**Roof-washing hexacopter: product brief**

**Who needs it**
- A tool-rental firm hires out washing gear for roofs and solar panels. It wants a six-rotor drone that carries a spray nozzle, so that nobody climbs.
- Hirers change weekly. Units get knocked in vans, landed hard and put away wet.

**Goals**
- Pump, water and hose reel stay on the ground. The drone lifts 12 kg of hose and water (120 N at its inlet).
- 200 bar and 15 L/min; the jet pushes back with 50 N.
- At least 15 minutes of washing per charge.
- The nozzle tilts through at least 150°, to spray ahead, down and astern.
- The camera turns at least 130° to each side and looks at least 80° down.

**Size and mass**
- In flight: within a 3.0 m circle.
- Stored: within a 1.3 m circle, 750 mm high.
- Without batteries: 30 kg at most, carried by two people. No battery over 12 kg.

**Must fit**
- The firm's hoses (G3/8) and spray nozzles (G1/4 couplings).
- The firm's chargers: 52 V nominal. Hover may draw 6.7 kW.

**Use and safety**
- Made ready, stored and given fresh batteries without tools.
- No part that is opened for storage may come loose in flight through one slip of the hand.
- Water stops if power or the radio link is lost.
- Survives landings at twice its loaded weight.
- IP54, outdoors, with spray and detergent.

**Volume and cost**
- 200 a year.
- Build cost below €9,000 without batteries.

The designer's answer:

## What the brief means in newtons

I budget 41 kg with batteries: 25 kg of aircraft and two 8 kg packs. With 12 kg of hose and water it takes off at 53 kg, so each rotor holds 53 × 9.81 / 6 = 87 N. Adding up the pieces gives nearer 43 kg, or 55 kg at take-off and 90 N a rotor. I check both. Full power is 173 N a rotor, 1.9 times the heavier hover.

- Arm: 173 N at 900 mm from the centre.
- Leg in a hard landing: 2 × 55 × 9.81 / 4 = 270 N.
- Jet: 0.25 kg/s × 200 m/s = 50 N.

## Rotors that fly at 2.65 m and store at 1.12 m

With 50 mm between tips, a 3.0 m circle allows 967 mm propellers. I stop at 848 mm on a 900 mm radius. An ideal rotor of that size needs 0.69 kW for 87 N, or 4.1 kW for six, so 6.7 kW asks for 61% overall efficiency. Larger propellers would save some power, but their longer arms make the stored drone bigger.

| Choice | Alternative | Why it loses |
|---|---|---|
| Arms fold sideways, 120° | Fold down at the same joint | Pods hang 555 − 488 − 46 = 21 mm above the floor, where they get knocked |
| | Arms unplug | Hirers would mate six wet power plugs, and could swap arms of opposite rotation |
| Two 8 kg packs | One 16 kg pack | Over the 12 kg limit |
| | Two 10 kg packs | Take-off at 59 kg, where hover draws about 7.9 kW |
| Hose inlet 122 mm left of centre | Inlet in the middle | The hose hangs in the way of lance and jet |
| Carbon tubes in arms, legs and skids | Phenolic laminate tubes | Cheaper, but several times softer, and too weak for a landing on one skid |

The offset hose makes 120 × 0.122 = 14.6 N m of roll. About 4 N more or less on each rotor trims it.

## An arm joint that one slip can't open once latched

The joint closes 412 mm out. A vertical 8 mm pin stands 34 mm to one side of the tube, and an over-centre latch 40.5 mm to the other. At full power the joint carries 173 × 0.488 = 84 N m. The faces pivot on their upper edge, 28 mm above the tube's axis, so pin and latch pull about 1.5 kN each, or 0.76 kN in the 53 kg hover.

The lever is an eccentric with 2 mm throw that stops 8° past dead centre. A spring leaf then snaps over a pin in the lever, and a thumb must press it before the lever moves. An M6 screw sets the preload, which I estimate at 1.05 kN. That exceeds the pull in hover. At full power it doesn't, so the faces part slightly at the bottom, though the latch stays shut. Before release the preload must rise above 1.5 kN, with lever and pins worked out for it.

Nothing in the joint holds a folded arm in. All six are walked in together, each behind its neighbour, and a 25 mm strap with a cam buckle then goes round the pods. That takes 3.4 m; a 4 m strap must come with each aircraft, but isn't in the model yet.

## Carbon arms and legs, laminate frame

The 40 × 2 mm tube sees 173 × 0.73 = 126 N m where it leaves its clamp. Its section modulus is 2,160 mm³, so the stress is 58 MPa. Phenolic laminate breaks at about 100 MPa, which leaves too little for rivet holes, water and fatigue, and at 10 GPa the arm would bend some 26 mm in hover. So the tube is carbon. I reckon with 400 MPa and 60 GPa, and the arm then bends 26 × 10 / 60 = 4 mm. The outer ply is glass, and epoxy seals the sawn ends and drilled holes, so that the carbon doesn't corrode wet aluminium.

Legs and skids are carbon of the same kind, 20 × 3 mm. When one skid lands alone, a leg sees 2 × 270 × 183 / 597 = 166 MPa. The skid, with its boots 154 mm beyond the tees, sees 2 × 270 × 154 / 597 = 139 MPa. Laminate would break at both places.

Two 4 mm plates stand 46 mm apart and hold split clamps between them. An arm's 132 N m at mid-clamp becomes 2.6 kN in each plate. The clamps, six thin walls and foam close the bay round the power board.

## Motors and blades

Each motor drives its propeller directly. In hover it gets 1.1 kW at about 2,400 rpm; at 85% efficiency that is 3.8 N m, against 4 rated and 8 peak. At 55 kg it needs 3.8 × 55 / 53 = 3.9 N m, just within its rating. But the 4 N that trims the hose takes the three motors on its side to 3.9 × 94 / 90 = 4.1 N m, slightly over. Even at 53 kg it is 3.8 × 91 / 87 = 4.0 N m, before the jet's pitching push. The motors need a higher rating; moving the hose alone would leave the jet's push. The shaft runs in two 12 × 28 × 8 mm bearings, and a retainer below passes the lift to the lower one.

The blades fold on 8 mm bolts. A top plate ties each pair of bolts together against a centrifugal pull estimated at 1.7 kN.

## Batteries, water and camera

The packs slide in from behind onto keyed docks that accept them one way up. A bar with two thumb screws holds them. Full power draws an estimated 390 A, so 195 A a dock against 200 A rated, and 220 A for a pack. That's too close for an estimate: each pack's current must be measured, and full power capped if one dock passes 200 A.

The water valve is shut without current. From it a pipe feeds a rotary union and a cross shaft, which a servo (2 N m rated, 6 peak) tilts through 180°. The lance points straight out from the shaft, so the jet's push makes no torque on the servo. The union's screws pass through 6 mm holes, so that it can find its line. Washers 2 mm thick bridge these; 1 mm ones may cone when tightened.

The camera hangs on four silicone dampers with safety pins. Two hollow-shaft motors give 150° of pan each way, 90° down and 25° up. Printed stops 5° beyond protect the leads.

## How the pieces are made at 200 aircraft a year

| Pieces | Material | Process | What it asks of the shape |
|---|---|---|---|
| Frame plates, walls, cheeks | Phenolic laminate | Routed | Flat, with rounded slots |
| Arm tubes, legs, skids | Carbon fibre in epoxy, outer ply of glass | Roll-wrapped, sawn, drilled, cut edges sealed | Straight; joints carry the shape |
| Rungs | Phenolic laminate | Sawn | Straight; tees carry the shape |
| Sleeves, pods, leg sockets | Aluminium 6061-T6 | Milled | Inside corners to suit cutters |
| Latch link | Aluminium 7075-T6 | Milled | Fork open at one end |
| Latch lever | Stainless 420 | Milled, hardened | Profile cut from one side |
| Rotor rings | Mild steel | Turned | Round inside and out |
| Battery box, camera bracket | Aluminium 5052-H32 | Laser-cut, bent | One thickness per piece |
| Blades (six of each hand), tees, pod covers | PA6-GF30 | Injection-moulded | Cored ribs, taper |
| Camera shells | PA12 | Sintered | Ducts and stops built in |
| Canopy | ASA | Vacuum-formed | 3° draft |
| Skid boots | EPDM | Moulded | Stretches off its core |
| Seals | Foam | Die-cut | Flat |

Only pieces with repeats or curved skins get moulds; that serves the cost aim. Stators, magnets, bearings, controllers, packs, docks, servo, valve, union, camera and avionics are bought.

## Leads through a folding arm

One 11 mm loom runs inside each arm, coiled on both sides of the joint to give the 61 mm that folding draws. Leads to the battery box and camera leave the bay through sealing grommets.

## Building and mending it

Motors go onto pods, pods onto arms, and arms onto the bottom plate. Walls and top plate close the bay. Box, washing head, legs, camera, canopy, propellers and packs follow.

The 171 mm wide power board lifts out through a 186 mm hatch, which also uncovers the arms' plugs. Two cross bolts free a whole ladder of legs.

## Check against the brief

| Target | Verdict |
|---|---|
| 3.0 m in flight | Met: 2.65 m |
| Stored 1.3 m circle, 750 mm high | Met: 1.12 m with the blades along the arms; about 655 mm |
| 30 kg without batteries | To be weighed: budget 25 kg, piece count 27 kg |
| Battery 12 kg | Met: 8 kg |
| 12 kg payload | To be flown: thrust is 1.9 times the heavier hover, but there the motors run at 3.9 of their rated 4 N m, and the three on the hose's side slightly over it, at 4.1, so stronger motors must come first |
| 6.7 kW at 52 V | Missed at the 55 kg that the pieces add up to: about 7.1 kW at 61% overall efficiency. At 53 kg the same efficiency gives 6.7 kW, so the aircraft must lose 2 kg and whatever the switches and hose coupling add; where from must still be worked out. The 61% is assumed, and needs a thrust stand, or larger propellers if it falls short |
| 15 minutes | To be flown: 80% of 2.32 kWh gives over 16 minutes at 53 kg and 6.7 kW, or 15.7 at 55 kg and 7.1 kW; that leaves 0.7 minutes to climb and land, so mass or power must fall |
| 200 bar, 15 L/min | To be tested; valve rated 250 bar, union and coupling 275 |
| G3/8 and G1/4 | Met: valve inlet G3/8, lance tip G1/4 |
| 52 V chargers | Not shown: packs are 51.8 V, 58.8 V full; the firm must confirm its chargers' end voltage and plug |
| Nozzle 150° | Met: 180° |
| Camera 130° and 80° | Met: 150° and 90° |
| No tools | Missed: arms, blades and packs work by hand, but the hose's G3/8 thread may need a spanner. A locking 250 bar quick coupling must take its place, with one half left on each hose; room for fingers beside the cheek, and for the hose to bend above the ground, must still be checked |
| No loosening by one slip | Missed: once latched, the lever needs the leaf pressed first, but nothing warns of a lever left open. A switch that only a fully shut lever closes must keep the motors from starting; it needs a lead in each arm |
| Water stops | Met without power; lost-link response to be tested |
| Landing at twice the weight | To be drop-tested: even on one skid alone a leg sees 2 × 270 N × 183 mm on 597 mm³, or 166 MPa, against about 400 at break; but bending at the upper rungs' rivet holes, 116 MPa, may triple there, so these rivets must move a quarter turn round the leg; tees and sockets are unproven |
| IP54 | To be tested, also with the detergent, which the firm must name |
| €9,000 | Not costed; bent sheet and few moulds serve it, but the carbon tubes add to it |

Other weak spots:
- Flight control must be proven on the carbon arms before any payload flies.
- A drop test must show that the landing gear's tees and sockets hold as well as its tubes.
- The carbon legs may weaken the radio on some headings, so its range must be tried all round.
- The blades still need a whirl test, and the arm tubes' rivet holes a load test.
The model below has no lever switches, hose coupling or strap yet, and still carries the 2 kg too many. I won't release it before those three are in, the 2 kg are out, and motor rating, latch preload and leg rivets are put right.

design.py (build123d, millimetres) builds the pieces and their assembly, and ends with product, the parts list, where each made piece names the folder of its shop programs. Its other words: bodies: what moves as one, the first standing still; joins: how the copies of a body hold; joints: a tree, each at 0 in the pose drawn; stops: copies that meet at the end of a range; cables: drawn only; order: each copy with the way it comes from, and how far; show: about six seconds of the product at work; limbs: a latch, tab or flap that bends as part of its piece; yearly: how many are made in a year; spec: the ratings, loads, sizes and flows of such a product; drives: what moves each axis; tools: tool points with their payload; balances: it walks, flies, swims or balances. Part 1 of 4:

FILE: design.py
"""Folding hexacopter for roof washing: six folding arms, ladder legs, a battery box, a ball camera and a tilting lance."""

import functools
import math

from build123d import *


# ---------------------------------------------------------------- sizes
# Airframe: x runs forward, arms stand at 30, 90, 150 ... degrees
ARMS, FIRST_ARM, ARM_Z, ROTOR_R = 6, 30, 555, 900
HANDS = (1, 1, -1, -1, 1, -1)
TUBE_D, TUBE_WALL, GLUE_PLAY = 40, 2, 0.1
INNER_FROM, INNER_TO, OUTER_FROM, OUTER_TO = 99, 398, 418, 848
CLEAR = {3: 3.4, 4: 4.5, 5: 5.5, 6: 6.6}
PITCH = {3: 0.5, 4: 0.7, 5: 0.8, 6: 1}
LEAD_IN = 0.5
BIG_CORNER, SMALL_CORNER = 8.2, 3.3  # inside corners of milled pieces
RIVET_D, RIVET_HOLE = 3.2, 3.3
DOWEL_GRIP = 0.02  # the hole of a pressed m6 dowel is reamed so much under size

# Centre frame
PLAN = [(186, 0), (183, 46), (126, 140), (70, 149), (32, 181)]  # a quarter of the canopy's outline at the deck
PLAN_CORNER, PLATE_T, PLATE_INSET, FRAME_GAP = 12, 4, 3, 46
BOTTOM_Z = ARM_Z - FRAME_GAP / 2 - PLATE_T
TOP_Z = ARM_Z + FRAME_GAP / 2
DECK_Z = TOP_Z + PLATE_T
CLAMP_R, CLAMP_L, CLAMP_W, CLAMP_SLIT = 135, 70, 60, 1
CLAMP_BOLT_X, CLAMP_SCREW_Y, CLAMP_SEAT = 28, 25, 18
CLAMP_BOLTS = [(x, y) for x in (-CLAMP_BOLT_X, CLAMP_BOLT_X) for y in (-CLAMP_SCREW_Y, CLAMP_SCREW_Y)]
KEY_D, KEY_L = 4, 8  # the dowel that keeps an arm from turning
# The bay between the plates is shut by the solid clamps and by six walls; foam seals the walls' rims, the clamps' slits and the tubes
END_WALL_R, SIDE_WALL_R, WALL_T, TAB_L, TAB_PLAY = 154, 114, 2, 20, 0.2
WALL_HOLE, WALL_HOLE_AT, WALL_RELIEF = 9, (40, 12), 3.4
WALL_RELIEFS = [(sx * (TAB_L / 2 + 1.1), sy * (FRAME_GAP / 2 + 1)) for sx in (1, -1) for sy in (1, -1)]
WALL_SEAL_T, WALL_SEAL_RIM, SEAL_GIVE = 3, 4, 1  # a frame of foam behind each wall, its rim squeezed by a quarter
SLIT_SEAL = (CLAMP_L, 10.5, 1.5)
LOOM_D, BUNG_R, BUNG_T = 11, 118, 10
BOX_BOLTS = [(x, y) for y in (-85, 85) for x in (-55, 55)]
SPACERS = BOX_BOLTS + [(-145, 0), (145, 0)]
SPACER_D, SPACER_TAP = 9.525, 12
FEEDS, FEED_D, LEAD_D, LEAD_PITCH = [(135.5, y) for y in (-27, 27)], 24, 9.5, 11  # battery leads
SERVICE_AT, SERVICE_PITCH = (126, 0), 5
DECK_WAY, DECK_WAY_D = (SERVICE_AT[0] + 3, 0), 16  # for the radio's leads
SERVICE = {  # the leads to what hangs below: row and column in their grommet, and diameter
    "right pack": (-1, -1, 3), "lower radar": (-1, 0, 3), "left pack": (-1, 1, 3), "servo": (0, -1, 4), "gimbal": (0, 0, 4), "valve": (0, 1, 4),
    "right antenna": (1, -1, 2), "video": (1, 0, 3), "left antenna": (1, 1, 2)}
BOARD_R, BOARD_T, BOARD_POST, BOARD_HOLE_R = 74, 3, 12, 76  # the six-sided power board
BOARD_Z = BOTTOM_Z + PLATE_T + BOARD_POST
BOARD_TOP = BOARD_Z + BOARD_T
HATCH_R, HATCH_PLAY, HATCH_T, HATCH_POST, HATCH_STUD = 93, 0.5, 3, 32, 8  # it uncovers the arms' plugs, and the board lifts out through it
HATCH_SLOTS, HATCH_SLOT = {"flight controller": (52, -15), "radio": (52, 42), "monitor": (-65, 0)}, (24, 11)
TERMINALS = [(33, y, slant) for y, slant in ((-29.5, 12), (-10.5, 0), (10.5, 0), (29.5, -12))]  # minus, plus, plus, minus, and how each lug lies
TERMINAL_W, TERMINAL_H, LUG_T, LUG_L, LUG_AXIS = 13, 11, 3, 27, 5
TERMINAL_HOLE, TERMINAL_PINS = 1.5, [(3 * i - 4.5, 3 * j - 4.5) for i in range(4) for j in range(4)]
OUTLET_L, OUTLET_W, OUTLET_H, OUTLET_PITCH, PLUG_IN, PLUG_OUT = 20, 21, 10, 11, 10, 14  # XT90 with two signal pins
OUTLET_HOLE, OUTLET_PIN_R = 3.8, BOARD_R - OUTLET_L + 4
HEADER_H, HEADER_X = 7, 13  # JST XH, and VH for the packs' voltage
HEADERS = {**{name: (HEADER_X, 44 - 8 * k) for k, name in enumerate(("radio", "lamp", "front radar", "left pack", "valve", "gimbal", "lower radar", "servo", "right pack"))},
           "flight controller": (HEADER_X, -42), "monitor": HATCH_SLOTS["monitor"]}

# Canopy
CANOPY_WALL, CANOPY_DRAFT, CANOPY_EDGE = 2, 3, 5
RIM_Z, VISOR_Z, VISOR_Y = 577, 560, 58
# x, crown height, crease (y, z), foot of the shoulder (y, z), height at the side
ROOF = [(-205, 604, 75, 600, 130, 596, 593), (-158, 623, 81, 618, 134, 609, 602), (-78, 646, 91, 638, 136, 621, 608), (0, 654, 101, 646, 138, 624, 608),
        (78, 647, 108, 638, 138, 621, 608), (158, 623, 110, 616, 140, 610, 602), (205, 604, 110, 598, 140, 595, 593)]
ROOF_SIDE = 195
CANOPY_SCREWS = [(sx * x, sy * y) for x, y in ((158, 45), (78, 136)) for sx in (1, -1) for sy in (1, -1)]
CANOPY_POST, SEAT_D, SEAT_T, SEAT_WASHER = 35, 8, 2.15, 1
GASKET_T, GASKET_INSETS = 5, (0.6, 5.6)

# Fold joint: x = 0 is the face on which the sleeves close
FOLD_R, FOLD_ANGLE, PIN_X, PIN_Y = 412, 120, -10, -34
SLEEVE_D, SLEEVE_L, WAY_D, SPIGOT_R, SPIGOT_H = 46, 84, 32, 19.5, 2
FLANGE_T, FLANGE_H, BLOCK_L, BLOCK_W = 13, 56, 31, 20
KNUCKLE_R, KNUCKLE_H, EAR_GAP, POCKET_L = 9, 32, 34.2, 25.6
KNUCKLE_L = 9  # the knuckle's root is a square block, and the stop of the folded arm
EAR_FLUTES, EAR_FLUTE_R, EAR_FLUTE, EAR_FLUTE_DEPTH = (90, 120, 150), 23, (25, 3.175), 1.5  # they leave ribs that fan out from the pin
SLEEVE_RIVETS = (-74, -42)
BARREL_RIVETS = (18, 32)  # from below; they clock the outer tube, and so the rotor's axis
WAY_EDGE = 1  # where the loom draws over the spigot
PIN_D, PIN_HEAD, PIN_HEAD_H, PIN_THREAD, PIN_PLAY, KEY_AF, KEY_DEPTH = 8, 18, 3, 11, 0.04, 4, 3
BUSH_D, BUSH_L, BUSH_FLANGE, BUSH_T = 10, 7.5, 15, 1
BARREL_D, BARREL_L, NOSE_D, NOSE_L = 56, 38, 47, 70
RIB_T, RIB_LOW = 14, 31
PINCH_XS, PINCH_Y, PINCH_SEAT, SLIT_W, SLIT_D, SLIT_AT = (52, 63), 26.5, 7.5, 1.5, 63, (68, 44)
LATCH_X, LATCH_Y, LATCH_EAR_H, LATCH_EAR_Y, LATCH_PIN = -6.5, 40.5, 44, 47.5, 5
LINK_L, LINK_W, LINK_H, LINK_SOLID, LATCH_PLAY = 48, 12, 26, 15.5, 0.2
CAM_R, CAM_THROW, OVER_CENTRE, CATCH_FROM, CATCH_TOP, CATCH_LIP = 7, 2, 8, 17, 46.5, 3.8
# Cam and lever pin have waterproof grease. The cam bears on a hardened set screw, which is turned in steps with the arm folded, and locked by its nut,
# until the lever shuts with 50 to 60 N at its tail (about 0.06 of preload)
LATCH_SCREW_D, LATCH_SCREW_L, LATCH_SET, LINK_REST = 6, 20, 0.3, 9.5
LEVER_X = LATCH_X + LINK_L
CAM_AT = (-CAM_THROW * math.cos(math.radians(OVER_CENTRE)), CAM_THROW * math.sin(math.radians(OVER_CENTRE)))
CAM_X, CAM_Y = LEVER_X + CAM_AT[0], LATCH_Y + CAM_AT[1]
LEVER_L, LEVER_TAIL, LEVER_CRANK, LEVER_HEEL = 40, 10, (8, 20), (2, 7)
# The safety catch is a leaf under the link. It snaps over a pin in the lever as this shuts, and a thumb must press it down to open
SAFETY_T, SAFETY_FROM, SAFETY_TO, SAFETY_SCREWS, SAFETY_ROOT = 0.61, 16, 74, (20, 29), 32
SAFETY_PIN_R, SAFETY_PIN, SAFETY_PIN_L, SAFETY_PIN_OUT, SAFETY_EYE = 14, 3, 20, 1.8, (4.6, 3.6)
SAFETY_LIP, SAFETY_LIP_FROM, SAFETY_RAMP, SAFETY_BEND, SAFETY_OPEN = 5, 55, 30, 2.5, 5
LINK_OPEN, LEVER_OPEN, LINK_RANGE, LEVER_RANGE = 140, 90, 152.5, 97.5
FOLDED_AHEAD = (117, 100, 40)  # how far the next three arms are folded before an arm can close right up

# Pod and motor: the origin is where the rotor's axis meets the arm's
POD_D, POD_BOTTOM, POD_TOP, POD_CAVITY, POD_CEILING, POD_FLARE = 92, -16, 14, 82, 8, 50
NECK_FROM, NECK_TO, WING_W, WING_LOW, WING_HIGH = -103, -49, 66, -8, 7
WING_SLOT_Y, WING_SLOT_W, WING_SLOT_TO = 24.5, 6.35, -52  # a groove parts each side rib from the tube's socket
CAP_L, CAP_GAP, CAP_SEAT, CAP_SCREWS = 24, 1, 8, [(x, y) for x in (-97, -86) for y in (-28.5, 28.5)]
POD_RIVET_X = -66
POD_WAY_D, POD_WAY_Z, PHASE_X, PHASE_D, PHASE_BORE = 24, -2, 33.5, 13, 10  # the loom's plug passes the way
COVER_SCREW_R, COVER_BOSS, COVER_T, COVER_LIP, COVER_TAP = 40, 11, 2.5, 3, 8
ESC_X, ESC_L, ESC_W, ESC_H, ESC_EAR_Y, ESC_EAR_T = -8, 50, 44, 18, 28, 3
ESC_SCREWS = [(ESC_X, ESC_EAR_Y), (ESC_X, -ESC_EAR_Y)]
MOTOR_SCREW_R, PILOT_D, PILOT_H, BASE_D, STATOR_Z = 21, 33, 2, 50, 24
STATOR_D, STATOR_H, STATOR_BORE, SLOTS, POLES, MAGNET_T, AIR_GAP = 81, 20, 36, 36, 42, 2.5, 0.5
BEARING_BORE, BEARING_D, BEARING_W, BEARING_SPLIT, LOWER_BEARING_Z, WAVE_H = 12, 28, 8, 17.1, 15, 1.4  # 6001
STATOR_TOP = STATOR_Z + STATOR_H
RING_BORE = STATOR_D + 2 * (AIR_GAP + MAGNET_T)
BELL_D, RING_FROM, RING_TO, RING_EDGE, BELL_TOP, BELL_WEB, BELL_BOSS = 92, 17, 47, 0.3, 52, 4, 46
RING_LEDGE = 0.6  # the magnets stand on it
FAN_WAYS, FAN_W, FAN_FROM, FAN_ROOF = 12, 9.525, 31.5, 2  # ribs under the bell draw air up through the coils and throw it out at the rim
SHAFT_HEAD, SHAFT_HEAD_H, SHAFT_TAP, RETAINER_D, RETAINER_T = 18, 2, 10, 17, 4
SHAFT_END = LOWER_BEARING_Z + 0.5  # short of the retainer, which so clamps both inner rings and their spacer
RACE_SPACER_D, RACE_SPACER_BORE, RACE_SPACER_L = 15.875, 12.2, STATOR_TOP - LOWER_BEARING_Z - 2 * BEARING_W
HOLDER_SCREWS = [(x, y) for x in (-15.5, 15.5) for y in (-10, 10)]
HOLDER_D, HOLDER_BASE, HOLDER_W, HOLDER_H, HOLDER_WAIST = 47, 5, 22, 16, 27
BLADE_R, WINDOW_R, WINDOW, TIE_T = 40, 20, (17, 9), 4.76
TIE_SCREWS, TIE_TAP = [(-7.5, 0), (7.5, 0)], 9
ROOT_D, ROOT_L, ROOT_NOSE = 21, 32, 4
ROOT_T, ROOT_BUSH = 15, 12  # the eye is bushed, and bears 1.7 kN of centrifugal pull
ROOT_CORE, ROOT_ROOF = [(9, 5), (30, 1.1)], 3.5  # the rib behind it is cored from below
BLADE_CONE = 4.5  # the blade leaves its eye at the slope that it flies at, so that lift hardly bends the root, and arches back to a level tip
WASHER_D, WASHER_BORE, WASHER_T = 20, 8.2, 1.5
DISC_D, DISC_T, DISC_FITTED = 16, 0.4, 0.65  # DIN 2093 C16, 0.9 high when free; its 130 N give the blade's friction
BLADE_Z = BELL_TOP + HOLDER_H + WASHER_T + ROOT_T / 2
TIE_Z = BLADE_Z + ROOT_T / 2 + WASHER_T + DISC_FITTED
BOLT_SHOULDER, BOLT_THREAD, BOLT_HEAD_H = 28, 10.5, 2.5
BOLT_SEAT = BELL_TOP + HOLDER_H + BOLT_SHOULDER - TIE_Z - TIE_T  # the shoulder is tightened on this seat's floor, to 3 N m
# distance from the bolt, leading edge, trailing edge, thickness, pitch angle, share of the thickness above the chord
BLADE = [(-2, 7, -7, 4.5, 0, 0.5), (6, 10, -10, 4.5, 0, 0.5), (14, 13.5, -14, 4.5, 4, 0.55), (24, 17, -19.5, 4.5, 9, 0.7), (40, 21, -27, 4.5, 16, 0.9), (60, 22, -34, 4.5, 21, 1),
         (82, 22, -39, 4.5, 23, 1), (105, 21, -38, 4.5, 22.5, 1), (135, 20, -36, 4.4, 21, 1), (180, 18.5, -32, 4.2, 18.5, 1), (240, 16, -27, 3.8, 16, 1),
         (300, 14, -22, 3.3, 14, 1), (345, 12, -18.5, 2.9, 13, 1), (381, 10.5, -15.5, 2.4, 12, 1)]
AEROFOIL = [(0, 0), (0.04, 0.45), (0.12, 0.8), (0.3, 1), (0.5, 0.9), (0.75, 0.53), (1, 0)]
BLADE_LAND, TIP_RAKE, BLADE_RANGE = 0.9, 0.25, (-127, 132)  # a blade folds back as far as its holder, and ahead as far as the tie plate

# Landing gear: a ladder's origin is on its skid, z runs up the legs
GEAR_D, GEAR_WALL, LEG_X, LEAN, SKID_Y, SKID_L = 20, 3, 78, 21.5, 318, 530
BOOT_D, BOOT_NECK, BOOT_TAIL, BOOT_L, BOOT_HEAD, BOOT_END, BOOT_RIBS = 32, 29, 25, 64, 20, 7, 6
BOOT_FLUTE, BOOT_FLUTE_R, BOOT_FLUTE_FROM = 4.4, 14, 32
LEG_REACH = (BOTTOM_Z - BOOT_D / 2) / math.cos(math.radians(LEAN))
LEG_TOP_Y = SKID_Y - LEG_REACH * math.sin(math.radians(LEAN))
RUNGS = (140, 350)
TEE_D, TEE_SEAT, TEE_WAY, SKID_TEE, RUNG_TEE = 26, 12, 15, (44, 42), (34, 27)  # length and height of a tee
TEE_EAR, TEE_EAR_T, TEE_EAR_AT, TEE_SLIT, TEE_PLAY = 10, 9, (17, 35), 1.6, 0.2
SOCKET_L, SOCKET_BLOCK, SOCKET_PLAN, SOCKET_OUT, SOCKET_D, SOCKET_FLATS, SOCKET_SEAT, SOCKET_BOLT = 52, 21, (52, 35), 3.5, 28, 26, 12, 34
# Four bolts run through both plates and two pillars into each socket, so that the plates take the leg's moment as a pair
SOCKET_SCREW_X, SOCKET_TAP, PILLAR, PILLAR_OUT, PILLAR_PITCH = 19, 11.5, (9.525, 31.75), 5.5, 19
SOCKET_HOLES = [(x, s * PILLAR_PITCH / 2 - PILLAR_OUT) for x in (-SOCKET_SCREW_X, SOCKET_SCREW_X) for s in (-1, 1)]
LEG_L = LEG_REACH - TEE_SEAT - SOCKET_SEAT

# Battery box and camera bracket
SHEET, BEND_R, HEAVY_SHEET, HEAVY_BEND = 2.28, 2.5, 3.04, 3.5  # the sides; floor and bracket
BOX_Y, BOX_REAR, BOX_FRONT, BOX_LOW, BOX_SHOULDER, BOX_TAB, BOX_FLANGE = 100, -152, 113, 290, 468, 65, 25
BOX_INSIDE = BOX_Y - SHEET
BOX_WINDOWS = [(-113, 358, 44, 50), (-52, 358, 50, 50), (62, 358, 30, 50), (-95, 438, 56, 50), (-22, 448, 66, 70), (50, 440, 54, 54)]  # x, z, width, height
BOX_LOUVRES = [(10, z) for z in (338, 350, 362, 374)]
LOUVRE = (56, 6)
FLOOR_Z, APRON_X, APRON_Y, SEAM_Z = 312, 152, 105, 297
FLOOR_REAR = BOX_REAR + 5  # its corners stay behind the sides' round ones, and it fits the tumbler
UNDER_FLOOR = FLOOR_Z - HEAVY_SHEET
ANTENNAS = [(141, y) for y in (-95, 95)]  # under the apron, where only the slim carbon legs can shade them from the pilot
SEAM_XS, CHEEK_XS = (-138, -80), (-18, 42, 100)
FRONT_WALL_X, FLANGE_FROM, WALL_SCREW_X, WALL_SCREW_ZS, FRONT_WALL_TOP = 120, 92, 101, (335, 420), 435
BRACKET_WAY, FLOOR_WAY, BOX_WAY_D = (146, 0), (136, 0), 20
BRACKET_Z = 450
BRACKET = [(200, 50), (210, 56), (222, 50), (240, 35), (298, 35), (312, 54), (332, 54), (334, 32), (326, 14)]  # half of its outline
BRACKET_W, CROSS_X, CROSS_R, CROSS_SLOT, LEAD_SLOT_X = 100, 266, 24, 4, 310
DAMPERS, DAMPER_HOLE, DAMPER_GAP = [(x, y) for x in (210, 322) for y in (-44, 44)], 9, 18
DAMPER_LIP, KEEPER_WASHER, KEEPER_COLLAR, KEEPER_PLAY = 2, (12, 2.5, 1.5), 4.2, 2  # a pin through each damper catches the gimbal if the lips pull out
STAYS = [(165, y) for y in (-30, 30)]  # the bracket hangs from the bottom plate on these
PACK_L, PACK_W, PACK_H, PACK_Y = 250, 92, 205, 48.1  # 4.7 litres for 1160 Wh and 8 kg
DOCK_Z, DOCK_NOSE, DOCK_IN, DOCK_BODY, DOCK_SCREW_Y = 350, (40, 18), 14, (44, 30, 22), 29  # a pack plugs itself in as it slides home
DOCK_SCREWS = [(y + dy, DOCK_Z) for y in (-PACK_Y, PACK_Y) for dy in (-DOCK_SCREW_Y, DOCK_SCREW_Y)]
RAIL_L, RAIL_W, RAIL_T, RAIL_RAMP, RAIL_YS, RAIL_Z = 262, 12, 3, 30, (-80, -14, 14, 80), 392  # they start at the mouth, with a ramp
RAMP_L = RAIL_T / math.tan(math.radians(RAIL_RAMP))
BUMPER, CUSHION, CUSHIONS = (170, 20, 6, 4), (24, 24, 10, 4), [(92, y) for y in (-52, 52)]  # foam: length, width, thickness and corner; it bears only near home
BUMPER_T, BUMPER_GIVE = BUMPER[2], 1
TAPE = (36, 28, 2, 4)  # foam tape under each electronic module
PACK_X = FRONT_WALL_X - BUMPER_T + BUMPER_GIVE - PACK_L / 2
BAR_D, BAR_Z, BAR_LIFT = 12.7, 410, 10  # the bar hangs in two hooked slots; its thumb screws are only loosened
BAR_X = PACK_X - PACK_L / 2 - BAR_D / 2

# Camera gimbal: the origin is the middle of the ball
BALL_X, BALL_Z, BALL_R, BALL_WALL, DRUM_Y, WINDOW_X, GLASS_D, GLASS_T = 285, 320, 58, 2.5, 38, 53, 36, 2
YOKE_IN, YOKE_OUT, YOKE_W, YOKE_TOP, YOKE_BRIDGE, YOKE_POCKET = 39, 50, 44, 72, 10, 5
GIMBAL_MOTOR_D, GIMBAL_MOTOR_H, GIMBAL_SCREW_R, GIMBAL_BORE = 40, 18, 13, 8
MOUNT_T, MOUNT_X, MOUNT_Y, MOUNT_WINDOW = 3, (198, 334), 56, (72, 22, 38)
MOUNT_Z = BRACKET_Z - HEAVY_SHEET - DAMPER_GAP - MOUNT_T
PAN_TOP = MOUNT_Z - BALL_Z
PAN_D, PAN_WALL = 64, 4
NECK_TOP = PAN_TOP - PAN_WALL - GIMBAL_MOTOR_H
LID_R, LID_T, LID_SCREW_R, DOME_SCREW_R, CAMERA_W, CAMERA_SCREW_X = 41, 3, 36, 24, 28, 15
DOME_D = 55  # the dome ends in a rim 1 high, and not in a feather edge
PIVOT_D, PIVOT_BEARING, PIVOT_W, PIVOT_SPLIT = 6, 13, 5, 8.2  # 686
PIVOT_L, PIVOT_SEAT, PIVOT_WAY, PIVOT_SOCKET = 20, 9, 11, 13  # the pin; the bearing's seat in the yoke and the bore of its shoulder; the pin's hole in the lid
EPOXY_PLAY = 0.4  # in printed seats, where pin and bearing are bedded in line with the motor
PAN_RANGE, TILT_UP, TILT_DOWN, OVERRUN = 150, 25, 90, 5  # a hard stop lies so far past each end, so that no hand can wind up the leads
PAN_LUG_R, PAN_RIB_R, PAN_STOP_Z = 28, 22, 75  # a lug on the yoke's neck meets a rib in the housing
PAN_KEY_X, PAN_KEY_D = 18, 3.5  # the housing's peg enters the damper plate, so that the rib can only lie astern
TILT_PEG_R, TILT_PEG_D, TILT_PEG_H, TILT_GROOVE_W = 32, 5, 3, 7  # the ball's peg runs in a groove in the left cheek, whose way in also drains it
GIMBAL_LEAD_D, GIMBAL_LEADS, GROMMET_ROOM = 2, [(0, -1.8), (-2, 0), (0, 1.8)], 11  # tilt motor, pan motor and camera, in the grommet that shuts the hollow shaft

# Washing head
LANCE_X, LANCE_Z, LANCE_DOWN = 52, 190, 70
CHEEK = [(-31, 312), (-31, 260), (26, 260), (26, 100), (45, 100), (79, 196), (113, 288), (113, 312)]
CHEEK_T, EYE_AT, EYE_D = 4, (39, 125), 9
SERVO_POST, SERVO_HOLES, SERVO_FACE = 45, [(x, z) for x in (-8.9, 8.9) for z in (-21, 54)], 25
HORN_D, HORN_SCREW_R, SPRAY_D, SPRAY_FLANGE, SPRAY_TO, SPRAY_FLAT, WATER_D = 38, 15.5, 24, 4, 50, 8.5, 7
SPRAY_PORT = (12, 11.8, 16, 9)  # depth of the thread, tap drill and its depth, bore of the water way
SPRAY_FROM = -BOX_Y + SERVO_POST + SERVO_FACE
G14, G38, G14_PITCH = 13.157, 16.662, 1.337  # G1/4 and G3/8 to ISO 228
LANCE_D, LANCE_L, LANCE_BORE, LANCE_ROOT, LANCE_TIP, LANCE_FLATS = 15.875, 76, 5, 10.5, 12, (14, 12)
LANCE_SEAL, UNION_SEAL, TIP_SEAL = (16, 10.7, 1.5), (20.57, 13.74, 2.03), (9.5, 5.4, 1.5)  # outside, inside and thickness
LANCE_TAP, COUPLING_DEPTH, UNION_STUD = 10.5, 11, 12
UNION_SCREW_Z, UNION_PORT_Y, UNION_PORT_Z, PORT_DEPTH = 21, 82, 35, 12
UNION_HOLE, UNION_WASHER = 6, (12, 4.3, 2)  # the union floats in line with the shaft, and is tightened last
HORN_PILOT, HORN_PILOT_H = 10, 2  # it centres the shaft on the servo's horn
# The valve sits outside the left cheek, so that the hose hangs well clear of lance and jet
VALVE_X, VALVE_Z, VALVE_W, VALVE_H, VALVE_INLET, VALVE_PORT_Z, VALVE_PORT_X, VALVE_COIL = 42, 276, 36, 40, 60, -23, 32, 62
VALVE_Y, VALVE_SCREWS = BOX_Y + CHEEK_T + VALVE_W / 2, [(-10, -8), (10, -8)]
PIPE_D, PIPE_WALL, PIPE_BEND = 7.938, 1.2, 20

UP, DOWN = (Align.CENTER, Align.CENTER, Align.MIN), (Align.CENTER, Align.CENTER, Align.MAX)
CUT = Mode.SUBTRACT


# ---------------------------------------------------------------- sketches and bodies that several pieces share
def polar(r, degrees):
    return r * math.cos(math.radians(degrees)), r * math.sin(math.radians(degrees))


def ring_of(r, count, first=0):
    return [polar(r, first + 360 * k / count) for k in range(count)]


def turned_by(point, degrees):
    c, s = polar(1, degrees)
    return point[0] * c - point[1] * s, point[0] * s + point[1] * c


def both_sides(half):
    """Points on the +y side, and their mirror images back along the -y side."""
    return [*half, *[(x, -y) for x, y in reversed(half) if y]]


def outline(points, corner=0, plane=Plane.XY):
    with BuildSketch(plane) as sketch:
        with BuildLine():
            Polyline(*points, close=True)
        make_face()
        if corner:
            fillet(sketch.vertices(), corner)
    return sketch.sketch


def revolved(profile):
    """A solid about z from its half section, (radius, z)."""
    with BuildPart() as part:
        revolve(outline(profile, plane=Plane.XZ), Axis.Z)
    return part.part


def sleeve(outside, inside, low, high):
    return revolved([(inside / 2, low), (outside / 2, low), (outside / 2, high), (inside / 2, high)])


def drilled(d, depth):
    """A blind hole down from z = 0, with the drill's point."""
    return revolved([(0, 0), (d / 2, 0), (d / 2, -depth), (0, -depth - 0.3 * d)])


def tap_hole(d, depth):
    """A blind thread down from z = 0, in a hole that is three pitches deeper."""
    with BuildPart() as hole:
        add(drilled(d - PITCH[d], depth + 3 * PITCH[d]))
        Cylinder(d / 2, depth, align=DOWN)
    return hole.part


def sunk_head(d):
    return 2.24 * d + 0.1


def countersink(d, depth):
    """The hole for an ISO 10642 screw, down from z = 0."""
    head, hole = sunk_head(d) / 2, CLEAR[d] / 2
    return revolved([(0, 0), (head, 0), (hole, hole - head), (hole, -depth), (0, -depth)])


def seat(d, depth):
    """A bore down from z = 0, with its lead-in."""
    return revolved([(0, 0), (d / 2 + LEAD_IN, 0), (d / 2, -LEAD_IN), (d / 2, -depth), (0, -depth)])


def at_x(x, way=1, y=0, z=0):
    return Location((x, y, z), (0, 90 * way, 0))


def at_y(y, way=1, x=0, z=0):
    return Location((x, y, z), (-90 * way, 0, 0))


def under(x, y, z):
    return Location((x, y, z), (180, 0, 0))


def near(vertices, *points):
    return [vertices.sort_by_distance((*p, 0))[0] for p in points]


def plan_corners(inset):
    """The scalloped outline of canopy, gasket and plates: (x, y, radius) of each corner."""
    half = [*PLAN, *[(-x, y) for x, y in reversed(PLAN)]]
    corners, moved = [Vector(*p) for p in both_sides(half)], []
    for a, b, c in zip(corners[-1:] + corners, corners, corners[1:] + corners[:1]):
        n, m = (Vector(0, 0, 1).cross(v).normalized() for v in (b - a, c - b))
        corner = b + (n + m) * (inset / (1 + n.dot(m)))
        moved.append((corner.X, corner.Y, PLAN_CORNER - math.copysign(1, n.cross(m).Z) * inset))
    return moved


def plan(inset, z=0):
    with BuildSketch(Plane.XY.offset(z)) as sketch:
        add(outline([(x, y) for x, y, _ in plan_corners(inset)]))
        for x, y, radius in plan_corners(inset):
            fillet(near(sketch.vertices(), (x, y)), radius)
    return sketch.sketch


ARM_ANGLES = [FIRST_ARM + 360 / ARMS * k for k in range(ARMS)]
WALL_SPOTS = [(END_WALL_R, angle) for angle in (0, 180)] + [(SIDE_WALL_R, angle) for angle in (60, 120, 240, 300)]
FRAME_BOLTS = [turned_by((CLAMP_R + x, y), a) for a in ARM_ANGLES for x, y in CLAMP_BOLTS]
SOCKET_SCREWS = [(x + dx, s * (LEG_TOP_Y - dy)) for s in (-1, 1) for x in (-LEG_X, LEG_X) for dx, dy in SOCKET_HOLES]
PILLARS = [(x + dx, s * (LEG_TOP_Y + PILLAR_OUT)) for s in (-1, 1) for x in (-LEG_X, LEG_X) for dx in (-SOCKET_SCREW_X, SOCKET_SCREW_X)]
BOARD_HOLES = ring_of(BOARD_HOLE_R, ARMS)
COVER_SCREWS, MOTOR_SCREWS = ring_of(COVER_SCREW_R, 4, 45), ring_of(MOTOR_SCREW_R, 4, 45)
GIMBAL_SCREWS, LID_SCREWS = ring_of(GIMBAL_SCREW_R, 3, 90), ring_of(LID_SCREW_R, 3, 60)
HORN_SCREWS = ring_of(HORN_SCREW_R, 4, 45)


# ---------------------------------------------------------------- centre frame
def frame_plate():
    with BuildSketch() as sketch:
        add(plan(PLATE_INSET))
        with Locations(*FRAME_BOLTS):
            Circle(CLEAR[4] / 2, mode=CUT)
        with Locations(*SPACERS, *SOCKET_SCREWS):
            Circle(CLEAR[5] / 2, mode=CUT)
        with Locations(*[Location(polar(r, angle), angle) for r, angle in WALL_SPOTS]):
            SlotCenterToCenter(TAB_L + TAB_PLAY, WALL_T + TAB_PLAY, rotation=90, mode=CUT)
    return sketch.sketch


def make_bottom_plate():
    with BuildPart() as plate:
        extrude(frame_plate(), PLATE_T)
        with Locations(*STAYS):
            Hole(CLEAR[5] / 2)
        with Locations(*BOARD_HOLES):
            Hole(CLEAR[3] / 2)
        with Locations(*FEEDS, SERVICE_AT):
            Hole(FEED_D / 2)
    return plate.part


def make_top_plate():
    with BuildPart() as plate:
        extrude(frame_plate(), PLATE_T)
        Hole(HATCH_R)
        with Locations(*CANOPY_SCREWS):
            Hole(CLEAR[3] / 2)
        with Locations(DECK_WAY):
            Hole(DECK_WAY_D / 2)
    return plate.part


def make_hatch():
    """It stands flush in the deck on the power board's posts, and carries the avionics."""
    with BuildPart() as hatch:
        Cylinder(HATCH_R - HATCH_PLAY, HATCH_T, align=UP)
        with Locations(*BOARD_HOLES):
            Hole(CLEAR[3] / 2)
        with BuildSketch(), Locations(*HATCH_SLOTS.values()):
            SlotOverall(*HATCH_SLOT, rotation=90)
        extrude(amount=HATCH_T, mode=CUT)
    return hatch.part


def between_clamps(r):
    """How far two neighbouring clamps stand apart, so far from the centre."""
    return (r - CLAMP_W) / polar(1, FIRST_ARM)[0]


def bay_wall(r, *holes):
    with BuildPart() as wall:
        with BuildSketch():
            Rectangle(math.floor(between_clamps(r - WALL_T / 2)), FRAME_GAP - TAB_PLAY)
            Rectangle(TAB_L, FRAME_GAP + 2 * PLATE_T - 2 * TAB_PLAY)
            with Locations(*WALL_RELIEFS):
                Circle(WALL_RELIEF / 2, mode=CUT)
            for at in holes:
                with Locations(at):
                    Circle(WALL_HOLE / 2, mode=CUT)
        extrude(amount=WALL_T / 2, both=True)
    return wall.part


def make_end_wall():
    return bay_wall(END_WALL_R, WALL_HOLE_AT)


def make_side_wall():
    return bay_wall(SIDE_WALL_R)


def wall_seal_size(r):
    return round(between_clamps(r - WALL_T / 2 - WALL_SEAL_T)) + 2 * SEAL_GIVE, FRAME_GAP + 2 * SEAL_GIVE, WALL_SEAL_T


def wall_seal(r):
    length, height, thick = wall_seal_size(r)
    with BuildPart() as frame:
        with BuildSketch():
            Rectangle(length, height)
            Rectangle(length - 2 * WALL_SEAL_RIM, height - 2 * WALL_SEAL_RIM, mode=CUT)
        extrude(amount=thick)
    return frame.part


def make_end_seal():
    return wall_seal(END_WALL_R)


def make_side_seal():
    return wall_seal(SIDE_WALL_R)


SLIT_SEAL_HOLES = [(x, 0) for x in (-CLAMP_BOLT_X, 0, CLAMP_BOLT_X)]
BUNG = (TUBE_D - 2 * TUBE_WALL + 2 * SEAL_GIVE, LOOM_D - SEAL_GIVE)


def make_slit_seal():
    with BuildPart() as strip:
        Box(*SLIT_SEAL, align=UP)
        with Locations(*SLIT_SEAL_HOLES):
            Hole(CLEAR[4] / 2)
    return strip.part


def make_tube_bung():
    return sleeve(*BUNG, 0, BUNG_T)


def make_leg_pillar():
    with BuildPart() as pillar:
        Box(*PILLAR, FRAME_GAP, align=UP)
        with GridLocations(1, PILLAR_PITCH, 1, 2):
            Hole(CLEAR[5] / 2)
    return pillar.part


def clamp_section():
    """Half a split clamp, (y, z); its whole back lies on the plate."""
    high, side = FRAME_GAP / 2, CLAMP_W / 2
    with BuildSketch() as sketch:
        add(outline([(-side, CLAMP_SLIT / 2), (side, CLAMP_SLIT / 2), (side, high), (-side, high)]))
        Circle(TUBE_D / 2, mode=CUT)
    return sketch.sketch


def make_root_clamp():
    with BuildPart() as clamp:
        extrude(Plane.YZ * clamp_section(), CLAMP_L / 2, both=True)
        with Locations(*CLAMP_BOLTS):
            Hole(CLEAR[4] / 2)
        with Locations((0, CLAMP_SCREW_Y, CLAMP_SEAT), (0, -CLAMP_SCREW_Y, CLAMP_SEAT)):
            Cylinder(PINCH_SEAT / 2, FRAME_GAP, align=UP, mode=CUT)
            Hole(2)
        with Locations((0, CLAMP_SCREW_Y)):  # each half's screw goes into the other's thread
            Hole(CLEAR[4] / 2)
        Hole((KEY_D - DOWEL_GRIP) / 2)
    return clamp.part


def tapped_rod(d, length):
    with BuildPart() as rod:
        Cylinder(d / 2, length, align=UP)
        chamfer(rod.edges().filter_by(GeomType.CIRCLE), LEAD_IN)
        with Locations((0, 0, length), under(0, 0, 0)):
            add(tap_hole(5, SPACER_TAP), mode=CUT)
    return rod.part


def make_spacer():
    return tapped_rod(SPACER_D, FRAME_GAP)


def make_power_board():
    with BuildPart() as board:
        with BuildSketch():
            RegularPolygon(BOARD_R, ARMS, major_radius=False)
        extrude(amount=BOARD_T)
        with Locations(*BOARD_HOLES):
            Hole(1.6)
        with PolarLocations(OUTLET_PIN_R, ARMS, FIRST_ARM), GridLocations(1, OUTLET_PITCH, 1, 2):
            Hole(OUTLET_HOLE / 2)
        with Locations(*[(x, y) for x, y, _ in TERMINALS]), Locations(*TERMINAL_PINS):
            Hole(TERMINAL_HOLE / 2)
    return board.part


@functools.cache
def canopy_body(wall, low):
    """The canopy's outside (wall 0) or the room under it, down to the height low; z = 0 is the deck."""
    sections, slope = [], math.tan(math.radians(CANOPY_DRAFT))
    for x, crown, crease_y, crease_z, foot_y, foot_z, side_z in ROOF:
        drop, crease_y, foot_y = DECK_Z + 1.05 * wall, crease_y - 0.3 * wall, foot_y - 0.3 * wall
        top = [(crease_y, crease_z - drop), (crease_y / 2, crown - 0.18 * (crown - crease_z) - drop), (0, crown - drop)]
        with BuildSketch(Plane.YZ.offset(x)) as section:
            with BuildLine():
                Spline(*top, *[(-y, z) for y, z in top[1::-1]])
                for s in (1, -1):
                    Spline((s * crease_y, crease_z - drop), (s * foot_y, foot_z - drop), (s * ROOF_SIDE, side_z - drop))
                Polyline((ROOF_SIDE, side_z - drop), (ROOF_SIDE, low - 10), (-ROOF_SIDE, low - 10), (-ROOF_SIDE, side_z - drop))
            make_face()
        sections.append(section.sketch)
    with BuildPart() as body:
        loft([plan(wall + slope * z, z) for z in (low, 80)], ruled=True)
        loft(sections, mode=Mode.INTERSECT)
        roof = [edge for face in body.faces() if face.bounding_box().min.Z > 0 for edge in face.edges()]
        fillet([edge for edge in roof if roof.count(edge) == 1], CANOPY_EDGE - wall)
        floor = CANOPY_POST + (0 if wall else SEAT_T)
        with Locations(*[(x, y, floor) for x, y in CANOPY_SCREWS]):  # a flat seat for each screw
            Cone(SEAT_D / 2 + 0.7 * wall, SEAT_D / 2 + 0.7 * wall + 4, 10, align=UP, mode=CUT)
    return body.part


def make_canopy():
    low = VISOR_Z - DECK_Z
    with BuildPart() as canopy:
        add(canopy_body(0, low))
        add(canopy_body(CANOPY_WALL, low - 2), mode=CUT)
        with BuildSketch(Plane.XY.offset(RIM_Z - DECK_Z)):  # the skirt clears the arms, and hangs lower at nose and tail
            with Locations(*[(0, s * (VISOR_Y + 100)) for s in (1, -1)]):
                Rectangle(2 * ROOF[-1][0], 200)
        extrude(amount=2 * low, mode=CUT)
        with Locations(*CANOPY_SCREWS):
            Hole(CLEAR[3] / 2)
    return canopy.part


def make_gasket():
    with BuildPart() as gasket:
        extrude(plan(GASKET_INSETS[0]), GASKET_T)
        extrude(plan(GASKET_INSETS[1]), GASKET_T, mode=CUT)
    return gasket.part


# ---------------------------------------------------------------- arms and fold joints
def tube(d, wall, length, holes):
    """A tube along x from 0. holes: (x, diameter, angle from +z toward -y), each through one wall."""
    with BuildPart() as part:
        with BuildSketch(Plane.YZ):
            Circle(d / 2)
            Circle(d / 2 - wall, mode=CUT)
        extrude(amount=length)
        for x, hole, angle in holes:
            with Locations(Location((x, 0, 0), (angle, 0, 0))):
                Cylinder(hole / 2, d, align=UP, mode=CUT)
    return part.part


RIVET_SPOTS = [(x, angle) for angle in (0, 90, 180, 270) for x in SLEEVE_RIVETS]
INNER_HOLES = [(FOLD_R + x - INNER_FROM, RIVET_HOLE, angle) for x, angle in RIVET_SPOTS] + [(CLAMP_R - INNER_FROM, KEY_D + 0.1, 180)]
OUTER_HOLES = [(ROTOR_R + POD_RIVET_X - OUTER_FROM, RIVET_HOLE, 0)] + [(FOLD_R + x - OUTER_FROM, RIVET_HOLE, 180) for x in BARREL_RIVETS]


def make_inner_tube():
    return tube(TUBE_D, TUBE_WALL, INNER_TO - INNER_FROM, INNER_HOLES)


def make_outer_tube():
    return tube(TUBE_D, TUBE_WALL, OUTER_TO - OUTER_FROM, OUTER_HOLES)


def make_inner_sleeve():
    edge, high, r = PIN_Y - KNUCKLE_R, FLANGE_H / 2, SLEEVE_D / 2
    shoulder = edge + BLOCK_W
    touch = polar(r, math.degrees(math.atan2(high, shoulder) - math.acos(r / math.hypot(shoulder, high))))
    with BuildPart() as part:
        with BuildSketch(Plane.YZ) as flange:
            add(outline(both_sides([(edge, high), (14, high), (32, LATCH_EAR_H / 2), (LATCH_EAR_Y, LATCH_EAR_H / 2)])))
            fillet(near(flange.vertices(), *[(y, s * z) for y, z in ((14, high), (32, LATCH_EAR_H / 2)) for s in (1, -1)]), 2 * BIG_CORNER)
        extrude(amount=-FLANGE_T)
        with BuildSketch(Plane.YZ):  # the hinge block and its gussets
            add(outline(both_sides([(edge, high), (shoulder, high), touch])))
        extrude(amount=-BLOCK_L)
        with Locations(at_x(0, -1)):
            Cylinder(r, SLEEVE_L, align=UP)
        ears = part.edges().filter_by(Axis.Z)
        fillet(ears.group_by(Axis.Y)[0].sort_by(Axis.X)[-1], KNUCKLE_R + 1)
        fillet(part.edges().filter_by(Axis.Z).group_by(Axis.Y)[-1], FLANGE_T / 2 - 0.5)
        with Locations(at_x(0)):
            Cone(SPIGOT_R, SPIGOT_R - SPIGOT_H, SPIGOT_H, align=UP)
            Hole(WAY_D / 2)
        with Locations(at_x(SPIGOT_H)):
            Cone(WAY_D / 2, WAY_D / 2 + WAY_EDGE, WAY_EDGE, align=DOWN, mode=CUT)
        with BuildSketch(Plane.XY.offset(high)), Locations((PIN_X, PIN_Y)):
            for angle in EAR_FLUTES:
                with Locations(polar(EAR_FLUTE_R, angle)):
                    SlotOverall(*EAR_FLUTE, rotation=angle)
        extrude(amount=-EAR_FLUTE_DEPTH, mode=CUT)
        with Locations(at_x(-SLEEVE_L, -1)):
            add(seat(TUBE_D + GLUE_PLAY, SLEEVE_L + INNER_TO - FOLD_R), mode=CUT)
        with BuildSketch(Plane.YZ), Locations((shoulder - BLOCK_W, 0)):  # room for the knuckle; its rear edge is the stop
            RectangleRounded(2 * BLOCK_W, EAR_GAP, SMALL_CORNER)
        extrude(amount=-POCKET_L, mode=CUT)
        with BuildSketch(Plane.YZ), Locations((RIB_LOW + BLOCK_W, 0)):  # room for the link
            RectangleRounded(2 * BLOCK_W, LINK_H + 2 * LATCH_PLAY, SMALL_CORNER)
        extrude(amount=-FLANGE_T, mode=CUT)
        with Locations((PIN_X, PIN_Y)):
            Hole(PIN_D / 2)
        with Locations((LATCH_X, LATCH_Y)):
            Hole((LATCH_PIN - DOWEL_GRIP) / 2)
        with Locations(*[Location((x, 0, 0), (angle, 0, 0)) for x, angle in RIVET_SPOTS]):
            Cylinder(RIVET_HOLE / 2, high, align=UP, mode=CUT)
    return part.part


def barrel_section(x, d):
    """The outer sleeve across its axis, with the rib that carries the catch and the pinch screws."""
    with BuildSketch(Plane.YZ.offset(x)) as section:
        Circle(d / 2)
        Rectangle(CATCH_TOP, RIB_T, align=(Align.MIN, Align.CENTER))
        fillet(near(section.vertices(), (d / 2, RIB_T / 2), (d / 2, -RIB_T / 2)), BIG_CORNER)
    return section.sketch


def make_outer_sleeve():
    edge, rest = PIN_Y - KNUCKLE_R, LATCH_Y - LINK_W / 2
    face, lip = CAM_X - CAM_R - LATCH_SET, (CAM_X - math.sqrt(CAM_R ** 2 - CATCH_LIP ** 2) - LATCH_SET, CAM_Y + CATCH_LIP)
    with BuildPart() as part:
        extrude(barrel_section(0, BARREL_D), BARREL_L, dir=(1, 0, 0))
        loft([barrel_section(BARREL_L, BARREL_D), barrel_section(NOSE_L, NOSE_D)], ruled=True)
        with BuildSketch(Plane.YZ) as root:
            Circle(BARREL_D / 2)
            Rectangle(-edge, KNUCKLE_H, align=(Align.MAX, Align.CENTER))
            fillet(near(root.vertices(), (-BARREL_D / 2 + 5, KNUCKLE_H / 2), (-BARREL_D / 2 + 5, -KNUCKLE_H / 2)), BIG_CORNER)
        extrude(amount=KNUCKLE_L)
        with BuildSketch(), Locations((PIN_X, PIN_Y)):
            Circle(KNUCKLE_R)
            Rectangle(-PIN_X, 2 * KNUCKLE_R, align=(Align.MIN, Align.CENTER))
        extrude(amount=KNUCKLE_H / 2, both=True)
        with BuildSketch() as ahead:  # the link rests on the rib ahead of the catch; the notch clears the set screw's nut
            notch = [(LINK_REST, RIB_LOW), (CATCH_FROM, RIB_LOW)]
            add(outline([(-1, rest), (LINK_REST, rest), *notch, (CATCH_FROM, CATCH_TOP + 1), (-1, CATCH_TOP + 1)]))
            fillet(near(ahead.vertices(), *notch), SMALL_CORNER)
        extrude(amount=BARREL_D / 2, both=True, mode=CUT)
        with BuildSketch() as behind:  # the cam lies behind this face, under a lip
            with BuildLine():
                Polyline(lip, (lip[0], CATCH_TOP + 1), (NOSE_L + 1, CATCH_TOP + 1), (NOSE_L + 1, RIB_LOW), (face, RIB_LOW), (face, CAM_Y))
                TangentArc((face, CAM_Y), lip, tangent=(0, 1))
            make_face()
            fillet(near(behind.vertices(), (face, RIB_LOW)), SMALL_CORNER)
        extrude(amount=BARREL_D / 2, both=True, mode=CUT)
        with Locations(at_x(CATCH_FROM, 1, CAM_Y)):  # for the screw that sets the latch's pull
            Cylinder(LATCH_SCREW_D / 2, CAM_X - CATCH_FROM, align=UP, mode=CUT)
        with Locations(at_x(0)):
            Cone(SPIGOT_R + 0.05, WAY_D / 2, SPIGOT_R + 0.05 - WAY_D / 2, align=UP, mode=CUT)
            Hole(WAY_D / 2)
        with Locations(at_x(NOSE_L)):
            add(seat(TUBE_D + GLUE_PLAY, NOSE_L + FOLD_R - OUTER_FROM), mode=CUT)
        with Locations((PIN_X, PIN_Y)):
            Hole(BUSH_D / 2)
        with Locations(*[under(x, 0, 0) for x in BARREL_RIVETS]):
            Cylinder(RIVET_HOLE / 2, BARREL_D, align=UP, mode=CUT)
        with Locations(SLIT_AT):
            Cylinder(SLIT_D / 2, SLIT_W, mode=CUT)
        with Locations(*[(x, PINCH_Y) for x in PINCH_XS]):
            Hole(2)
            Cylinder(CLEAR[4] / 2, BARREL_D, align=UP, mode=CUT)
            with Locations((0, 0, RIB_T / 2)):
                Cylinder(PINCH_SEAT / 2, BARREL_D, align=UP, mode=CUT)
    return part.part


def pin_profile(head_h, shoulder, thread):
    """A flat-headed pivot bolt, (radius, z): the head stands on z = 0; an M6 thread follows the shoulder and a relief."""
    r, end = (PIN_D - PIN_PLAY) / 2, -shoulder - thread
    return [(0, head_h), (PIN_HEAD / 2 - LEAD_IN, head_h), (PIN_HEAD / 2, head_h - LEAD_IN), (PIN_HEAD / 2, 0), (r, 0), (r, 0.3 - shoulder), (r - 0.3, -shoulder),
            (2.3, -shoulder), (2.3, -shoulder - 2), (3, -shoulder - 2), (3, end + 0.7), (2.3, end), (0, end)]


def pivot_bolt(head_h, shoulder, thread):
    with BuildPart() as bolt:
        add(revolved(pin_profile(head_h, shoulder, thread)))
        with BuildSketch(Plane.XY.offset(head_h)):
            RegularPolygon(KEY_AF / 2, 6, major_radius=False)
        extrude(amount=-KEY_DEPTH, mode=CUT)
        with Locations((0, 0, head_h)):
            add(revolved([(0, 0), (KEY_AF / 2, 0), (KEY_AF / 2, -KEY_DEPTH - 1), (0, -KEY_DEPTH - 2.2)]), mode=CUT)  # chip room
    return bolt.part


HINGE_PIN = (PIN_HEAD_H, FLANGE_H - 1, PIN_THREAD)
BLADE_BOLT = (BOLT_HEAD_H, BOLT_SHOULDER, BOLT_THREAD)


def make_hinge_pin():
    return pivot_bolt(*HINGE_PIN)

def make_latch_link():
    with BuildPart() as link:
        with BuildSketch(), Locations((LINK_L / 2, 0)):
            SlotCenterToCenter(LINK_L, LINK_W)
        extrude(amount=LINK_H / 2, both=True)
        with BuildSketch(Plane.XZ), Locations((LINK_SOLID + LINK_L, 0)):  # the fork straddles catch and lever
            RectangleRounded(2 * LINK_L, RIB_T + 2 * LATCH_PLAY, SMALL_CORNER)
        extrude(amount=LINK_W, both=True, mode=CUT)
        Hole(LATCH_PIN / 2 + 0.015)
        with Locations((LINK_L, 0)):
            Hole((LATCH_PIN - DOWEL_GRIP) / 2)
        with Locations(*[under(x, 0, 0) for x in SAFETY_SCREWS]):
            Cylinder(1.5, LINK_H, align=UP, mode=CUT)
    return link.part


def make_latch_lever():
    """An eccentric with a heel that stops on the rib, and a tail that is cranked out for a finger."""
    heel, back, belly = RIB_LOW - LATCH_Y, CAM_AT[1] + CAM_R, Vector(*CAM_AT) + polar(CAM_R, 240)
    cranks = [(LEVER_CRANK[0], back), (LEVER_CRANK[1], LEVER_TAIL), (LEVER_CRANK[1] + 4, 0)]
    instep, tail = (LEVER_HEEL[1], heel + 3.5), [(LEVER_L, LEVER_TAIL), (LEVER_L, 0)]
    with BuildPart() as lever:
        with BuildSketch() as side:
            add(outline([(CAM_AT[0], back), *cranks[:2], *tail, cranks[2], instep, (LEVER_HEEL[1], heel), (LEVER_HEEL[0], heel), belly][::-1]))
            fillet(near(side.vertices(), *cranks), BIG_CORNER)
            fillet(near(side.vertices(), instep), SMALL_CORNER)
            fillet(near(side.vertices(), *tail), 1.5)
            with Locations(CAM_AT):
                Circle(CAM_R)
        extrude(amount=RIB_T / 2, both=True)
        Hole(LATCH_PIN / 2 + 0.025)
        with Locations((SAFETY_PIN_R, 0)):
            Hole(SAFETY_PIN / 2)
    return lever.part


def make_safety_catch():
    """z = 0 lies on the link, whose pivot is the origin. The lever's pin rides up the lip, which is also the thumb's place."""
    side, bent = LINK_W / 2, SAFETY_T + SAFETY_BEND
    with BuildPart() as catch:
        with BuildSketch() as blank:
            add(outline([(SAFETY_FROM, -side), (SAFETY_TO, -side), (SAFETY_TO, side), (SAFETY_FROM, side)]))
            fillet(near(blank.vertices(), (SAFETY_FROM, -side), (SAFETY_TO, -side), (SAFETY_FROM, side)), 2)
            with Locations((LINK_L + SAFETY_PIN_R, 0)):
                SlotOverall(*SAFETY_EYE, mode=CUT)
            with Locations(*[(x, 0) for x in SAFETY_SCREWS]):
                Circle(1.6, mode=CUT)
        extrude(amount=-SAFETY_T)
        with BuildSketch(Plane.XZ.offset(-side)), Locations((SAFETY_LIP_FROM, 0)):
            Rectangle(SAFETY_TO - SAFETY_LIP_FROM, SAFETY_T, align=(Align.MIN, Align.MAX))
        revolve(axis=Axis((0, side, -bent), (-1, 0, 0)), revolution_arc=SAFETY_RAMP)
        extrude(catch.faces().sort_by(Axis.Y)[-1], SAFETY_LIP)
    return catch.part


# ---------------------------------------------------------------- pods, motors and propellers
def neck_section(low, high):
    with BuildSketch(Plane.YZ) as section:
        Circle(SLEEVE_D / 2)
        with Locations((0, (low + high) / 2)):
            Rectangle(WING_W, high - low)
        fillet(near(section.vertices(), *[(s * TUBE_D / 2, z) for s in (1, -1) for z in (low, high)]), BIG_CORNER)
    return section.sketch


def pod_cavity(inset=0):
    with BuildSketch() as sketch:
        Circle(POD_CAVITY / 2 - inset)
        with Locations(*COVER_SCREWS):
            Circle(COVER_BOSS / 2 + inset, mode=CUT)
        fillet(sketch.vertices().filter_by(lambda v: abs(v.Y) > 1), 5 - inset)
    return sketch.sketch


def make_pod():
    with BuildPart() as pod:
        with BuildSketch(Plane.XY.offset(POD_BOTTOM)) as base:
            Circle(POD_D / 2)
            Rectangle(-NECK_TO, WING_W, align=(Align.MAX, Align.CENTER))
            fillet(near(base.vertices(), (-WING_W / 2, WING_W / 2), (-WING_W / 2, -WING_W / 2)), POD_FLARE)
        extrude(amount=POD_TOP - POD_BOTTOM)
        extrude(Pos(NECK_FROM, 0, 0) * neck_section(WING_LOW, POD_TOP), NECK_TO - NECK_FROM, dir=(1, 0, 0))
        with BuildSketch(Plane.XY.offset(WING_HIGH)), Locations((NECK_FROM, WING_SLOT_Y), (NECK_FROM, -WING_SLOT_Y)):
            SlotCenterToCenter(2 * (WING_SLOT_TO - NECK_FROM), WING_SLOT_W)
        extrude(amount=SLEEVE_D, mode=CUT)
        with Locations((NECK_FROM, 0, 0)):  # the cap's place
            Box(CAP_L + CAP_GAP / 2, 2 * WING_W, SLEEVE_D, align=(Align.MIN, Align.CENTER, Align.MIN), mode=CUT)
        with Locations(at_x(NECK_FROM, -1)):
            Cylinder((TUBE_D + GLUE_PLAY) / 2, OUTER_TO - ROTOR_R - NECK_FROM, align=DOWN, mode=CUT)
        with Locations(at_x(NECK_FROM, -1, z=POD_WAY_Z)):
            add(drilled(POD_WAY_D, -NECK_FROM - POD_CAVITY / 2 + 2), mode=CUT)
        extrude(Pos(0, 0, POD_BOTTOM) * pod_cavity(), POD_CEILING - POD_BOTTOM, mode=CUT)
        with Locations((0, 0, POD_TOP)):
            add(seat(PILOT_D + 0.05, PILOT_H + 1.5), mode=CUT)
        with Locations(*[under(x, y, POD_CEILING) for x, y in MOTOR_SCREWS]):
            add(countersink(4, POD_TOP - POD_CEILING), mode=CUT)
        with Locations(*[under(x, y, POD_BOTTOM) for x, y in COVER_SCREWS]):
            add(tap_hole(3, COVER_TAP), mode=CUT)
        with Locations(*ESC_SCREWS):
            Hole(1.5)
        with Locations((PHASE_X, 0)):
            Hole(PHASE_D / 2)
        with Locations(*CAP_SCREWS):
            Hole(2)
        with Locations((POD_RIVET_X, 0)):
            Cylinder(RIVET_HOLE / 2, SLEEVE_D, align=UP, mode=CUT)
    return pod.part


def make_pod_cap():
    with BuildPart() as cap:
        extrude(Pos(NECK_FROM, 0, 0) * neck_section(WING_LOW, WING_HIGH), CAP_L, dir=(1, 0, 0))
        split(bisect_by=Plane.XY.offset(CAP_GAP))
        with Locations(at_x(0)):
            Hole(TUBE_D / 2, ROTOR_R)
        with Locations(*[(x, y, WING_HIGH) for x, y in CAP_SCREWS]):
            Hole(CLEAR[4] / 2)
            Cylinder(CAP_SEAT / 2, SLEEVE_D, align=UP, mode=CUT)
    return cap.part


def make_pod_cover():
    """z = 0 lies against the pod; a lip centres it in the cavity, and a hole drains it."""
    with BuildPart() as cover:
        add(revolved([(0, 0), (POD_D / 2, 0), (POD_D / 2 - 0.03, 1 - COVER_T), (POD_D / 2 - 1, -COVER_T), (0, -COVER_T)]))
        for angle in (0, 90, 180, 270):
            with BuildSketch(Plane.XZ.rotated((0, 0, angle - 20))):
                add(outline([(POD_CAVITY / 2 - 2, 0), (POD_CAVITY / 2 - 0.2, 0), (POD_CAVITY / 2 - 0.5, COVER_LIP), (POD_CAVITY / 2 - 1.8, COVER_LIP)]))
            revolve(axis=Axis.Z, revolution_arc=40)
        with Locations(*COVER_SCREWS, (0, 0)):
            Hole(CLEAR[3] / 2)
    return cover.part


def base_profile():
    low, wall, tight, shoulder = POD_TOP - PILOT_H, BEARING_D / 2, (BEARING_D - 0.02) / 2, BEARING_D / 2 - 2.5
    post, lower, upper = (STATOR_BORE - 0.04) / 2, LOWER_BEARING_Z + BEARING_W, STATOR_TOP - BEARING_W - WAVE_H
    return [(tight + LEAD_IN, low), (PILOT_D / 2 - LEAD_IN, low), (PILOT_D / 2, low + LEAD_IN), (PILOT_D / 2, POD_TOP), (BASE_D / 2, POD_TOP), (BASE_D / 2, STATOR_Z), (post, STATOR_Z),
            (post, STATOR_TOP - LEAD_IN), (post - LEAD_IN, STATOR_TOP), (wall + LEAD_IN, STATOR_TOP), (wall, STATOR_TOP - LEAD_IN), (wall, upper), (shoulder, upper),
            (shoulder, lower), (tight, lower), (tight, low + LEAD_IN)]


def make_motor_base():
    with BuildPart() as base:
        add(revolved(base_profile()))
        with Locations(*MOTOR_SCREWS):
            Hole(2)
    return base.part


def bell_profile():
    bore, spigot, web, low = BEARING_BORE / 2, (RING_BORE - 0.06) / 2, BELL_TOP - BELL_WEB, STATOR_TOP + 0.5
    return [(bore, STATOR_TOP), (BEARING_SPLIT / 2 - 0.5, STATOR_TOP), (BEARING_SPLIT / 2, low), (BELL_BOSS / 2, low), (BELL_BOSS / 2 + web - low, web),
            (spigot - 2, web), (spigot - 2, low), (spigot - LEAD_IN, low), (spigot, low + LEAD_IN), (spigot, RING_TO), (BELL_D / 2, RING_TO),
            (BELL_D / 2, BELL_TOP - 1.5), (BELL_D / 2 - 1.5, BELL_TOP), (bore + LEAD_IN, BELL_TOP), (bore, BELL_TOP - LEAD_IN)]


def make_bell():
    with BuildPart() as bell:
        add(revolved(bell_profile()))
        with BuildSketch(Plane.XY.offset(BELL_TOP - FAN_ROOF)), PolarLocations(BELL_D / 2, FAN_WAYS):
            SlotCenterToCenter(BELL_D - 2 * FAN_FROM, FAN_W)
        extrude(amount=STATOR_TOP - BELL_TOP, mode=CUT)
        with Locations(*HOLDER_SCREWS):
            Hole(2)
    return bell.part


def make_rotor_ring():
    with BuildPart() as ring:
        add([sleeve(BELL_D, RING_BORE, STATOR_Z, RING_TO), sleeve(BELL_D, RING_BORE - 2 * RING_LEDGE, RING_FROM, STATOR_Z)])
        rims = ring.edges().filter_by(GeomType.CIRCLE).group_by(Axis.Z)
        chamfer(rims[0] + rims[-1], RING_EDGE)
    return ring.part
